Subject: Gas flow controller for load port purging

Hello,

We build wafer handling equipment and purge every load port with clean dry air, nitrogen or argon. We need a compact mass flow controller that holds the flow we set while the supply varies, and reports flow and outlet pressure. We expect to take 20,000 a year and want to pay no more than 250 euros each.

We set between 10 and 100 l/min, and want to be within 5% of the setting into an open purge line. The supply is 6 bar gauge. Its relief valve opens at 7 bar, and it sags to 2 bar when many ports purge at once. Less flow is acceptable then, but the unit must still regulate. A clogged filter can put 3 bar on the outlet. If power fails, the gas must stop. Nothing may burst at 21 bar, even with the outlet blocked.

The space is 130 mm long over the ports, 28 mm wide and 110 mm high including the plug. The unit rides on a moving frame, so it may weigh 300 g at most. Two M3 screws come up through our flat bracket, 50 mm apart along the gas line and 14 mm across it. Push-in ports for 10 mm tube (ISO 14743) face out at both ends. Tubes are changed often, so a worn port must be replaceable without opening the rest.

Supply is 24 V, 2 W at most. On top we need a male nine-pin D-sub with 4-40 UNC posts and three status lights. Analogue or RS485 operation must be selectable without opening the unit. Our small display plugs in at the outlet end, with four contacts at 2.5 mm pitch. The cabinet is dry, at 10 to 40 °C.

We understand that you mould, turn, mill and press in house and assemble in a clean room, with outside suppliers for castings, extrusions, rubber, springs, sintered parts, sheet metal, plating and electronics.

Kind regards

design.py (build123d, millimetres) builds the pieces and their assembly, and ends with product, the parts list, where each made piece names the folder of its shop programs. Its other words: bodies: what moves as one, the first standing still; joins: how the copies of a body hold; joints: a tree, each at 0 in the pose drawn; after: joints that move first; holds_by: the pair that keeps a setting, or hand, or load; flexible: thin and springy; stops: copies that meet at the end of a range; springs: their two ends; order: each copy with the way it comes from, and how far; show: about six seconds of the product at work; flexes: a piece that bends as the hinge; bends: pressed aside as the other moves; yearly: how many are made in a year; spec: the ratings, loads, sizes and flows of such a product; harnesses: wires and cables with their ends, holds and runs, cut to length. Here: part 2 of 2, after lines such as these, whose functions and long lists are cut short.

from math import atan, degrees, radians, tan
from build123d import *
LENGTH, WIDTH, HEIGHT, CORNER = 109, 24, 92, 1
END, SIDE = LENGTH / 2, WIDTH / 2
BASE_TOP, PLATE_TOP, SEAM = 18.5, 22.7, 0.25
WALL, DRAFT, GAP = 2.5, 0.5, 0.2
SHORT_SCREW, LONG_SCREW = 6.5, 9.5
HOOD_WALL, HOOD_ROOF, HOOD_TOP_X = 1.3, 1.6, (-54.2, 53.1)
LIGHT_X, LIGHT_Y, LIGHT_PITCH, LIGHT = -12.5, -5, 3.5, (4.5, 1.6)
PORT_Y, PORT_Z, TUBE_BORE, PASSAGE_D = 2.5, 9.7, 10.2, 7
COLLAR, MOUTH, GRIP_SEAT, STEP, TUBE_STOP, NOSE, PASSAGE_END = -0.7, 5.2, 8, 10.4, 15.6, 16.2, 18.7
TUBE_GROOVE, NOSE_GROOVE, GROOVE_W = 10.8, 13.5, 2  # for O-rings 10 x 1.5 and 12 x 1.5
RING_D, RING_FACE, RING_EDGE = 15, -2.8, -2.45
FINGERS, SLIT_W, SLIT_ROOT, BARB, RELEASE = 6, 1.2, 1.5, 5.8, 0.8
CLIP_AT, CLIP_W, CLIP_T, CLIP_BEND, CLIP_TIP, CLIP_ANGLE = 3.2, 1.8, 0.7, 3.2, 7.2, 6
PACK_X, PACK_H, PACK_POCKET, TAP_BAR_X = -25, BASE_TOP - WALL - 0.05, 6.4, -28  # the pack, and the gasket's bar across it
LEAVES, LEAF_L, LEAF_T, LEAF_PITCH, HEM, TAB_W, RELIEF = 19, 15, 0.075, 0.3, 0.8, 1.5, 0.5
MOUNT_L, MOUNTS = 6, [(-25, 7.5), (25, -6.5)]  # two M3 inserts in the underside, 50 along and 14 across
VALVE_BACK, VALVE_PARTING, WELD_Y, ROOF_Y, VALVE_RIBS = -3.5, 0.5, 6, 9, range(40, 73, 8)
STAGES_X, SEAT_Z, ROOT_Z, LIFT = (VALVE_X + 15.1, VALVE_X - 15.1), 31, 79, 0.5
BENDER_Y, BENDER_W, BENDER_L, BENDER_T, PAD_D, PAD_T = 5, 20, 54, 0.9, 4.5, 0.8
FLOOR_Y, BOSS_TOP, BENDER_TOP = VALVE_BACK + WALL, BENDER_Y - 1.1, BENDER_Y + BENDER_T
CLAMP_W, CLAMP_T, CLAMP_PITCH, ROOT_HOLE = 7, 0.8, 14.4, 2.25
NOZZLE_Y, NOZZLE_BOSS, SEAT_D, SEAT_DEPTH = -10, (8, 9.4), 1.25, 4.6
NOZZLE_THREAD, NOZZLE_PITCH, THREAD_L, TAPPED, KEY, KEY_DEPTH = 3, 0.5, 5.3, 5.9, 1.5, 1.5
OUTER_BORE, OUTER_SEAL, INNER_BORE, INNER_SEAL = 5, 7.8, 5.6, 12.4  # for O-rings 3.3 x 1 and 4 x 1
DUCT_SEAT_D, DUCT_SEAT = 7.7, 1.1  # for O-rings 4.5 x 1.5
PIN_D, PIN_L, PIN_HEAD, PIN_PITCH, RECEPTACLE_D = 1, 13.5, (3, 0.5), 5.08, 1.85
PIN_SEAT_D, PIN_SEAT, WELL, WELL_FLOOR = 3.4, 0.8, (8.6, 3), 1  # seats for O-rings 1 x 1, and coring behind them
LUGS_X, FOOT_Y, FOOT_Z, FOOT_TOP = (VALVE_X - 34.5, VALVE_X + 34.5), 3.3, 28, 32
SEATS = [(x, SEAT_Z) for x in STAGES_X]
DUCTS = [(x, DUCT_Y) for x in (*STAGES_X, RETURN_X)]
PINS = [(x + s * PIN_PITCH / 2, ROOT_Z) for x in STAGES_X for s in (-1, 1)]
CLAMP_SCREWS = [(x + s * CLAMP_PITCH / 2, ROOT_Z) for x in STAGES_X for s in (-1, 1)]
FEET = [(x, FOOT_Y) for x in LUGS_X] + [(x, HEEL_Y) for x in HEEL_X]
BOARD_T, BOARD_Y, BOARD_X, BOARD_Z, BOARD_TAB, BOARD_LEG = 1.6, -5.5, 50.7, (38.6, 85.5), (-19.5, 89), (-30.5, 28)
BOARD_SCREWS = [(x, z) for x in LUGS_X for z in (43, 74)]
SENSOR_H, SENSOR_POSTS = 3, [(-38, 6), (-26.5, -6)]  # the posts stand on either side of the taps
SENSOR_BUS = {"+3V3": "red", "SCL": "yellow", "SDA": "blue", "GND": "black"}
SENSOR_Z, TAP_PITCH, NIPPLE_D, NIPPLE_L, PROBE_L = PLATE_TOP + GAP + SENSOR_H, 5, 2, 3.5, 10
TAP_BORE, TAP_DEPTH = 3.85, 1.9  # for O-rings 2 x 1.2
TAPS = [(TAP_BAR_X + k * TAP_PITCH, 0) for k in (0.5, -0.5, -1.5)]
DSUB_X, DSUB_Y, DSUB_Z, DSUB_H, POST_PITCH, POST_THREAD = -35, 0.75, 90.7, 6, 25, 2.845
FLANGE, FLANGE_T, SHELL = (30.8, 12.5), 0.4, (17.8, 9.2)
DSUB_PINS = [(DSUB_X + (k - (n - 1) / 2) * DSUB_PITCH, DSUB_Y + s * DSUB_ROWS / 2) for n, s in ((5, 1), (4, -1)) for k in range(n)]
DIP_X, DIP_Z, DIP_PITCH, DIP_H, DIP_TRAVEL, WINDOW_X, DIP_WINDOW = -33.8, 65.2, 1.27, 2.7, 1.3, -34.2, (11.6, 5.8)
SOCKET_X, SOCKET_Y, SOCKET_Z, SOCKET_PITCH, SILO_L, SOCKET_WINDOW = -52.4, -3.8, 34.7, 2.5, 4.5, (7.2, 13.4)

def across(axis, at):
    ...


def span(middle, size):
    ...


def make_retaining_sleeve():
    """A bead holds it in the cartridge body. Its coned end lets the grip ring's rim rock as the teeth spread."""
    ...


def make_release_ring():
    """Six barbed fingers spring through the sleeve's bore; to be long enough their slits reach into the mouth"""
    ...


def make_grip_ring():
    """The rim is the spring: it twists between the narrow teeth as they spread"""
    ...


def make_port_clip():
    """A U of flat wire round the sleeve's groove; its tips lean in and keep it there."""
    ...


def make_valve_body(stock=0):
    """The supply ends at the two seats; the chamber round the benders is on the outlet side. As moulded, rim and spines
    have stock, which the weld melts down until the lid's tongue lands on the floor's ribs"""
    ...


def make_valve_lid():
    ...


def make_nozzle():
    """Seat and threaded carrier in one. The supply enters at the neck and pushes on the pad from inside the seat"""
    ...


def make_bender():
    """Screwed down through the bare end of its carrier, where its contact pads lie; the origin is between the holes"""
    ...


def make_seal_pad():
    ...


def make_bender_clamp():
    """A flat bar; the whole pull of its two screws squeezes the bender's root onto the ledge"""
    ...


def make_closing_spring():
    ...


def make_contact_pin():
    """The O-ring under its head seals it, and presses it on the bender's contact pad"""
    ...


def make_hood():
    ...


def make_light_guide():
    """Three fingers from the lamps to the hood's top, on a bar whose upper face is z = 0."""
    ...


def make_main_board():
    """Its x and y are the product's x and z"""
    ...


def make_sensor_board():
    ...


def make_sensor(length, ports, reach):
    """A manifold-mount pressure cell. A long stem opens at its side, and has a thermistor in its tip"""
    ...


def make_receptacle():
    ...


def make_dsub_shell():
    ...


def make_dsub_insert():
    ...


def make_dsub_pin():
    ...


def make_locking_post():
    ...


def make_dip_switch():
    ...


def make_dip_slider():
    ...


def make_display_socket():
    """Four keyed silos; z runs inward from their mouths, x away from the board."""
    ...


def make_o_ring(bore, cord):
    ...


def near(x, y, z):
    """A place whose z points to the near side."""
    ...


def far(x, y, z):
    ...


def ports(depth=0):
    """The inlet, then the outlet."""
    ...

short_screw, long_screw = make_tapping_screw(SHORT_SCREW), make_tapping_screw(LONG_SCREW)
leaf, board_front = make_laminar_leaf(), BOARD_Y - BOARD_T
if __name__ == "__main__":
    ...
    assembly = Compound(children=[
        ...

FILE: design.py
        *[place * make_o_ring(10, 1.5) for place in ports(TUBE_GROOVE + GROOVE_W / 2)],  # Tube O-ring
        *[place * make_o_ring(12, 1.5) for place in ports(NOSE_GROOVE + GROOVE_W / 2)],  # Cartridge O-ring
        *[place * make_grip_ring() for place in ports(GRIP_SEAT)],  # Grip ring
        *[place * make_retaining_sleeve() for place in ports()],  # Retaining sleeve
        *[place * Rot(Z=45) * make_release_ring() for place in ports()],  # Release ring
        *[place * make_port_clip() for place in ports(CLIP_AT)],  # Port clip
        Location() * make_valve_body(),  # Valve body-1
        Location() * make_valve_lid(),  # Valve lid-1
        *[far(x, NOZZLE_Y, z) * make_nozzle() for x, z in SEATS],  # Nozzle
        *[far(x, NOZZLE_Y + OUTER_SEAL, z) * make_o_ring(3.3, 1) for x, z in SEATS],  # Outer nozzle O-ring
        *[far(x, NOZZLE_Y + INNER_SEAL, z) * make_o_ring(4, 1) for x, z in SEATS],  # Inner nozzle O-ring
        *[Pos(x, BENDER_Y, ROOT_Z) * make_bender() for x in STAGES_X],  # Piezo bender
        *[near(x, BENDER_Y, z) * make_seal_pad() for x, z in SEATS],  # Seal pad
        *[far(x, BENDER_TOP, z) * make_closing_spring() for x, z in SEATS],  # Closing spring
        *[far(x, BENDER_TOP, ROOT_Z) * make_bender_clamp() for x in STAGES_X],  # Bender clamp
        *[far(x, BENDER_TOP + CLAMP_T, z) * short_screw for x, z in CLAMP_SCREWS],  # Clamp screw
        *[near(x, BENDER_Y, z) * make_contact_pin() for x, z in PINS],  # Contact pin
        *[near(x, BENDER_Y - PIN_HEAD[1] - PIN_SEAT / 2, z) * make_o_ring(1, 1) for x, z in PINS],  # Pin O-ring
        *[Pos(x, y, PLATE_TOP - DUCT_SEAT / 2) * make_o_ring(4.5, 1.5) for x, y in DUCTS],  # Valve O-ring
        *[Pos(x, y, FOOT_TOP) * long_screw for x, y in FEET],  # Valve screw
        *[Pos(x, y, PLATE_TOP - TAP_DEPTH + 0.7) * make_o_ring(2, 1.2) for x, y in TAPS],  # Tap O-ring
        Pos(0, 0, SENSOR_Z) * make_sensor_board(),  # Sensor board-1
        Pos(TAP_BAR_X, 0, PLATE_TOP + GAP) * make_sensor(8, 2, NIPPLE_L),  # Differential sensor-1
        Pos(*TAPS[2], PLATE_TOP + GAP) * make_sensor(4, 1, PROBE_L),  # Outlet sensor-1
        *[Pos(x, y, SENSOR_Z + BOARD_T) * short_screw for x, y in SENSOR_POSTS],  # Sensor screw
        near(0, BOARD_Y, 0) * make_main_board(),  # Main board-1
        *[near(x, BOARD_Y, z) * make_receptacle() for x, z in PINS],  # Pin receptacle
        *[near(x, board_front, z) * short_screw for x, z in BOARD_SCREWS],  # Board screw
        Pos(DSUB_X, DSUB_Y, DSUB_Z) * make_dsub_insert(),  # D-sub insert-1
        Pos(DSUB_X, DSUB_Y, DSUB_Z) * make_dsub_shell(),  # D-sub shell-1
        *[Pos(x, y, DSUB_Z + 0.3) * make_dsub_pin() for x, y in DSUB_PINS],  # D-sub pin
        *[Pos(x, DSUB_Y, DSUB_Z) * make_locking_post() for x in span(DSUB_X, POST_PITCH)],  # Locking post
        near(DIP_X, board_front, DIP_Z) * make_dip_switch(),  # DIP switch-1
        *[near(DIP_X + (k - 3.5) * DIP_PITCH, board_front - DIP_H + 0.8, DIP_Z) * make_dip_slider() for k in range(8)],  # DIP slider
        across("x", SOCKET_X) * Pos(SOCKET_Y, SOCKET_Z) * make_display_socket(),  # Display socket-1
        Location() * make_hood(),  # Hood-1
        Pos(LIGHT_X, LIGHT_Y, HEIGHT - HOOD_ROOF) * make_light_guide(),  # Light guide-1
    ])


# ---- The product

def copies(name, count):
    return [f"{name}-{k}" for k in range(1, count + 1)]


def put(names, way, travel):
    return {"put": [names] if isinstance(names, str) else names, "from": way, "travel": travel}


def made(folder, material, finish, **more):
    return {"folder": folder, "material": material, "finish": finish, **more}


def o_ring(size):
    return {"bought": f"ORING {size}", "material": "rubber FKM", "finish": "black rubber"}


def unc(male, x, start, end):
    return {"male": male, "d": POST_THREAD, "pitch": 0.635, "from": [x, 0, start], "to": [x, 0, end]}


def cartridge_steps(k, out):
    inward = [-out[0], 0, 0]
    return [put(f"Screen-{k}", out, 25),
            {"group": f"cartridge {k}", "steps": [
                {"put": [f"Cartridge body-{k}"]}, put(f"Tube O-ring-{k}", out, 12), put(f"Cartridge O-ring-{k}", inward, 8),
                put(f"Grip ring-{k}", out, 8), put(f"Retaining sleeve-{k}", out, 8), put(f"Release ring-{k}", out, 14)]},
            put(f"@cartridge {k}", out, 25), put(f"Port clip-{k}", NEAR, 28)]


ABOVE, BELOW, NEAR, FAR = [0, 0, 1], [0, 0, -1], [0, -1, 0], [0, 1, 0]
BLACK, BOTH = "#38383a plastic", (1, 2)
DSUB, DIP = "D-sub 9 male connector, right angle, for boards", "DIP switch, 8 positions, 1.27 pitch, 24 V 25 mA"
SWING = degrees(atan(LIFT / (ROOT_Z - CLAMP_W / 2 - SEAT_Z)))
NOZZLE_THREADS = [{"male": False, "d": NOZZLE_THREAD, "pitch": NOZZLE_PITCH, "from": [x, NOZZLE_Y, z], "to": [x, NOZZLE_Y + TAPPED, z]}
                  for x, z in SEATS]

product = {
    "name": "Compact piezo gas mass flow controller",
    "yearly": 20000,
    "pieces": {
        "Flow base": made("flow_base", "PA6-GF30", BLACK),
        "Side cover": made("side_cover", "PA6-GF30", BLACK),
        "Laminar leaf": made("laminar_leaf", "stainless steel 316", "stainless steel"),
        "Channel gasket": made("channel_gasket", "rubber FKM", "black rubber"),
        "Middle plate": made("middle_plate", "PA6-GF30", BLACK),
        "Cartridge body": made("cartridge_body", "stainless steel 303", "stainless steel"),
        "Grip ring": made("grip_ring", "stainless spring steel 301", "stainless steel", flexible=True),
        "Retaining sleeve": made("retaining_sleeve", "PA6-GF30", BLACK),
        "Release ring": made("release_ring", "acetal (POM)", "#1c8fd6 plastic", flexible=True),  # only its barbs spring, on the way in
        "Port clip": made("port_clip", "stainless spring steel 301", "stainless steel", flexible=True),
        "Valve body": made("valve_body", "PBT-GF30", BLACK, threads=NOZZLE_THREADS, set=True),  # takes up no water, so the seats keep their place
        "Valve lid": made("valve_lid", "PBT-GF30", BLACK),
        "Nozzle": made("nozzle", "stainless steel 303", "stainless steel",
                       threads=[{"male": True, "d": NOZZLE_THREAD, "pitch": NOZZLE_PITCH, "from": [0, 0, 0], "to": [0, 0, THREAD_L]}]),
        "Seal pad": made("seal_pad", "rubber FKM", "black rubber"),
        "Closing spring": made("closing_spring", "stainless steel 304", "stainless steel"),
        "Bender clamp": made("bender_clamp", "stainless steel 304", "stainless steel"),
        "Contact pin": made("contact_pin", "phosphor bronze", "gold"),
        "Sensor board": made("sensor_board", "FR4", "black plastic"),
        "Main board": made("main_board", "FR4", "black plastic"),
        "Hood": made("hood", "PA6-GF30", BLACK),
        "Light guide": made("light_guide", "PC", "clear"),
        # 44.5 long to the seat it has 2.5 N/mm, and lifts the pad 0.45 at 6 bar and 0.2 at 1 bar
        "Piezo bender": {"bought": "piezo bender 54 x 20 x 0.9, two PZT layers of 0.2 on a carbon carrier, lacquered, two contact pads, "
                                   "300 V, 320 nF, 0.8 mm, 2 N, 0.01 W",
                         "material": "ceramic PZT", "finish": "#c9b98f plastic", "grams": 4, "flexible": True},
        "Diffuser screen": {"bought": "sintered wire mesh filter 15.9 x 6 x 1, 40 um",
                            "material": "stainless steel 316", "finish": "stainless steel", "grams": 0.4},
        "Screen": {"bought": "wire mesh filter disc 14 x 0.3, 100 um", "material": "stainless steel 316", "finish": "stainless steel", "grams": 0.2},
        "Differential sensor": {"bought": "differential pressure sensor 40 mbar, 24 bit, line pressure 10 bar, burst 25 bar on both ports at once, I2C, 3.3 V 0.01 W",
                                "material": "PPS-GF40", "finish": "grey plastic", "grams": 0.4},
        "Outlet sensor": {"bought": "absolute pressure and gas temperature sensor 10 bar, burst 25 bar, I2C, 3.3 V 0.01 W",
                          "material": "PPS-GF40", "finish": "grey plastic", "grams": 0.2},
        "Pin receptacle": {"bought": "board receptacle for a pin of 1, open, 500 V", "material": "brass C360", "finish": "gold", "grams": 0.05},
        "D-sub insert": {"bought": DSUB, "material": "PBT-GF30", "finish": "black plastic", "grams": 6,
                         "threads": [unc(False, x, -FLANGE_T, -6) for x in span(0, POST_PITCH)]},
        "D-sub shell": {"bought": DSUB, "material": "steel DC01", "finish": "nickel", "grams": 2},
        "D-sub pin": {"bought": DSUB, "material": "brass C260", "finish": "nickel"},
        "Locking post": {"bought": "D-sub screw lock, round, 4-40 UNC", "material": "stainless steel 303", "finish": "nickel", "grams": 0.8,
                         "threads": [unc(True, 0, 0, -5), unc(False, 0, DSUB_H, 1.2)]},
        "DIP switch": {"bought": DIP, "material": "PPS-GF40", "finish": "black plastic", "grams": 0.3},
        "DIP slider": {"bought": DIP, "material": "PA6", "finish": "white plastic"},
        "Display socket": {"bought": "board socket, 4 contacts, 2.5 pitch, right angle", "material": "PA6", "finish": "white plastic", "grams": 0.8},
        "Cover screw": {"bought": "DIN 7991 countersunk socket screw M3x6", "material": "stainless steel 304", "finish": "stainless steel", "grams": 0.4,
                        "threads": [{"male": True, "d": 3, "pitch": 0.5, "from": [0, 0, -1.5], "to": [0, 0, -6]}]},
        "Insert": {"bought": "INSERT M3x4"}, "Mounting insert": {"bought": f"INSERT M3x{MOUNT_L}"},
        **{f"{name} screw": {"bought": f"TAPPING 2.2x{LONG_SCREW}"} for name in ("Plate", "Valve")},
        **{f"{name} screw": {"bought": f"TAPPING 2.2x{SHORT_SCREW}"} for name in ("Sensor", "Board")},
        "Clamp screw": {"bought": f"TAPPING 2.2x{SHORT_SCREW}", "material": "stainless steel 304", "finish": "stainless steel"},
        "Tube O-ring": o_ring("10x1.5"), "Cartridge O-ring": o_ring("12x1.5"), "Outer nozzle O-ring": o_ring("3.3x1"),
        "Inner nozzle O-ring": o_ring("4x1"), "Valve O-ring": o_ring("4.5x1.5"), "Tap O-ring": o_ring("2x1.2"), "Pin O-ring": o_ring("1x1"),
    },
    "bodies": {"frame": ["Flow base-1"],
               **{f"bender {k}": [f"Piezo bender-{k}", f"Seal pad-{k}"] for k in BOTH},
               **{f"ring {k}": [f"Release ring-{k}"] for k in BOTH},
               **{f"slider {k}": [f"DIP slider-{k}"] for k in range(1, 9)}},
    "joins": [
        *[[name, "Flow base-1", "press"] for name in ["Insert-1", *copies("Mounting insert", 2)]],  # knurled and set hot
        ["Valve lid-1", "Valve body-1", "weld"],  # infrared, which spares the ceramic
        ["Hood-1", "Middle plate-1", "snap"], ["Light guide-1", "Hood-1", "press"],
        *[[f"Retaining sleeve-{k}", f"Cartridge body-{k}", "press"] for k in BOTH],
        *[[f"Port clip-{k}", f"Retaining sleeve-{k}", "snap"] for k in BOTH],
        *[[f"Seal pad-{k}", f"Piezo bender-{k}", "glue"] for k in BOTH],
        *[[f"Nozzle-{k}", "Valve body-1", "glue"] for k in BOTH],  # thread locker, wicked in once the seat is set
        *[[f"Closing spring-{k}", "Valve lid-1", "press"] for k in BOTH],
        *[[name, "Main board-1", "solder"] for name in ["D-sub insert-1", "DIP switch-1", "Display socket-1", *copies("Pin receptacle", 4)]],
        *[[name, "Sensor board-1", "solder"] for name in ("Differential sensor-1", "Outlet sensor-1")],
    ],
    "joints": [
        *[{"name": f"valve {k}", "type": "hinge", "on": "frame", "moves": f"bender {k}", "flexes": f"Piezo bender-{k}",
           "at": [x, BENDER_Y + BENDER_T / 2, ROOT_Z - CLAMP_W / 2], "axis": [1, 0, 0], "range": [0, SWING]} for k, x in zip(BOTH, STAGES_X)],
        *[{"name": f"release {k}", "type": "slide", "on": "frame", "moves": f"ring {k}", "at": [s * END, PORT_Y, PORT_Z],
           "axis": [-s, 0, 0], "range": [0, RELEASE]} for k, s in zip(BOTH, (1, -1))],
        *[{"name": f"setting {k}", "type": "slide", "on": "frame", "moves": f"slider {k}", "axis": ABOVE, "range": [0, DIP_TRAVEL],
           "at": [DIP_X + (k - 4.5) * DIP_PITCH, BOARD_Y - BOARD_T - DIP_H, DIP_Z], "holds_by": ["DIP switch-1", f"DIP slider-{k}"]} for k in range(1, 9)],
    ],
    "stops": [
        *[{"joint": f"valve {k}", "at": 0, "between": [f"Seal pad-{k}", f"Nozzle-{k}"]} for k in BOTH],
        *[{"joint": f"valve {k}", "at": SWING, "between": [f"Piezo bender-{k}", "Valve lid-1"]} for k in BOTH],
        *[{"joint": f"release {k}", "at": at, "between": [f"Release ring-{k}", f"Retaining sleeve-{k}"]} for k in BOTH for at in (0, RELEASE)],
        *[{"joint": f"setting {k}", "at": at, "between": [f"DIP slider-{k}", "DIP switch-1"]} for k in range(1, 9) for at in (0, DIP_TRAVEL)],
    ],
    "bends": [[f"Grip ring-{k}", f"Release ring-{k}"] for k in BOTH],
    "springs": [{"copy": f"Closing spring-{k}", "from": [f"bender {k}", [x, BENDER_TOP, SEAT_Z]], "to": ["frame", [x, ROOF_Y, SEAT_Z]]}
                for k, x in zip(BOTH, STAGES_X)],
    "harnesses": [{
        "name": "Sensor harness", "after": "Board screw-4",
        "ends": {"main": {"board": "Main board-1", "ref": "J3"}, "sensors": {"board": "Sensor board-1", "ref": "J1"}},
        "runs": [["main", 24, "sensors"]],
        "wires": [[net, f"main.{k}", f"sensors.{k}", f"AWG28 {colour}", 0.01] for k, (net, colour) in enumerate(SENSOR_BUS.items(), 1)]}],
    "order": [
        {"put": ["Flow base-1"]}, put("Insert-1", NEAR, 10), put(copies("Mounting insert", 2), BELOW, 10),
        {"group": "pack", "steps": [{"put": ["Laminar leaf-1"]}, *[put(name, FAR, 5) for name in copies("Laminar leaf", LEAVES)[1:]]]},
        put("@pack", ABOVE, 20), put("Diffuser screen-1", ABOVE, 20),
        {"group": "plate", "steps": [{"put": ["Middle plate-1"]}, put("Channel gasket-1", BELOW, 10)]},
        put("@plate", ABOVE, 10), put(copies("Plate screw", 8), ABOVE, 20),
        *cartridge_steps(1, [1, 0, 0]), *cartridge_steps(2, [-1, 0, 0]),
        {"group": "valve", "steps": [
            {"put": ["Valve body-1"]}, put(copies("Pin O-ring", 4), FAR, 10), put(copies("Contact pin", 4), FAR, 20),
            *[step for k in BOTH for step in (
                {"group": f"nozzle {k}", "steps": [
                    {"put": [f"Nozzle-{k}"]}, put(f"Outer nozzle O-ring-{k}", NEAR, 10), put(f"Inner nozzle O-ring-{k}", FAR, 6)]},
                put(f"@nozzle {k}", FAR, 20),
                {"group": f"padded bender {k}", "steps": [{"put": [f"Piezo bender-{k}"]}, put(f"Seal pad-{k}", NEAR, 5)]},
                put(f"@padded bender {k}", FAR, 10))],
            put(copies("Bender clamp", 2), FAR, 10), put(copies("Clamp screw", 4), FAR, 15),
            {"group": "lid", "steps": [{"put": ["Valve lid-1"]}, put(copies("Closing spring", 2), NEAR, 10)]}, put("@lid", FAR, 15)]},
        put(copies("Tap O-ring", 3), ABOVE, 10),
        {"group": "sensors", "steps": [{"put": ["Sensor board-1"]}, put(["Differential sensor-1", "Outlet sensor-1"], BELOW, 10)]},
        put("@sensors", ABOVE, 15), put(copies("Sensor screw", 2), ABOVE, 15),
        put(copies("Valve O-ring", 3), ABOVE, 10), put("@valve", ABOVE, 15), put(copies("Valve screw", 4), ABOVE, 70),
        {"group": "electronics", "steps": [
            {"put": ["Main board-1"]}, put(["DIP switch-1", *copies("DIP slider", 8)], NEAR, 10),
            put(["Display socket-1", *copies("Pin receptacle", 4)], FAR, 10),
            put(["D-sub insert-1", "D-sub shell-1", *copies("D-sub pin", 9)], FAR, 15), put(copies("Locking post", 2), ABOVE, 15)]},
        put("@electronics", NEAR, 25), put(copies("Board screw", 4), NEAR, 15),
        {"group": "hood", "steps": [{"put": ["Hood-1"]}, put("Light guide-1", BELOW, 80)]}, put("@hood", ABOVE, 85),
        put("Side cover-1", NEAR, 10), put("Cover screw-1", NEAR, 10),
    ],
    "show": [
        {"move": {"release 1": RELEASE, "release 2": RELEASE}, "seconds": 0.6}, {"move": {"release 1": 0, "release 2": 0}, "seconds": 0.6},
        {"move": {"setting 2": DIP_TRAVEL, "setting 5": DIP_TRAVEL, "setting 8": DIP_TRAVEL}, "seconds": 0.8}, {"light": True, "seconds": 1},
        {"move": {"valve 1": SWING, "valve 2": SWING}, "seconds": 1.2}, {"move": {"valve 1": SWING / 2, "valve 2": SWING / 2}, "seconds": 1},
        {"move": {"valve 1": 0, "valve 2": 0}, "seconds": 0.8},
    ],
    "spec": {
        "size": [114.6, 24, 97], "grams": 250, "volts": 24, "watts": 1.6, "ip": 20, "bar": 7, "range_c": [5, 50], "meets": ["air", "N2", "Ar"],
        "wetted": ["Flow base-1", "Middle plate-1", "Valve body-1", "Valve lid-1", "Diffuser screen-1", "Channel gasket-1", *copies("Laminar leaf", LEAVES),
                   *[f"{name}-{k}" for name in ("Cartridge body", "Screen", "Nozzle", "Seal pad", "Piezo bender", "Bender clamp", "Closing spring")
                     for k in BOTH],
                   *[f"{name} O-ring-{k}" for name in ("Tube", "Cartridge", "Outer nozzle", "Inner nozzle") for k in BOTH],
                   *copies("Valve O-ring", 3), *copies("Tap O-ring", 3), *copies("Clamp screw", 4), *copies("Contact pin", 4),
                   *copies("Pin O-ring", 4), "Differential sensor-1", "Outlet sensor-1"],
        "mates": [*[[f"Release ring-{k}", "push-in 10", [s * (END - RING_FACE), PORT_Y, PORT_Z], [s, 0, 0]] for k, s in zip(BOTH, (1, -1))],
                  ["D-sub shell-1", "D-sub 9 male", [DSUB_X, DSUB_Y, DSUB_Z + DSUB_H], ABOVE],
                  *[[f"Mounting insert-{k}", "M3 female", [*at, 0], BELOW] for k, at in zip(BOTH, MOUNTS)]],
        "loads": [{"in": "Valve body-1", "bar": 8}, {"in": "Flow base-1", "bar": 8}],
        "flows": [{"of": "nitrogen", "bar": 7, "in": [END - TUBE_STOP + 1, PORT_Y, PORT_Z], "out": [TUBE_STOP - END - 1, PORT_Y, PORT_Z],
                   "open": {"valve 1": SWING, "valve 2": SWING}, "shut": {"valve 1": 0, "valve 2": 0}}],
    },
}
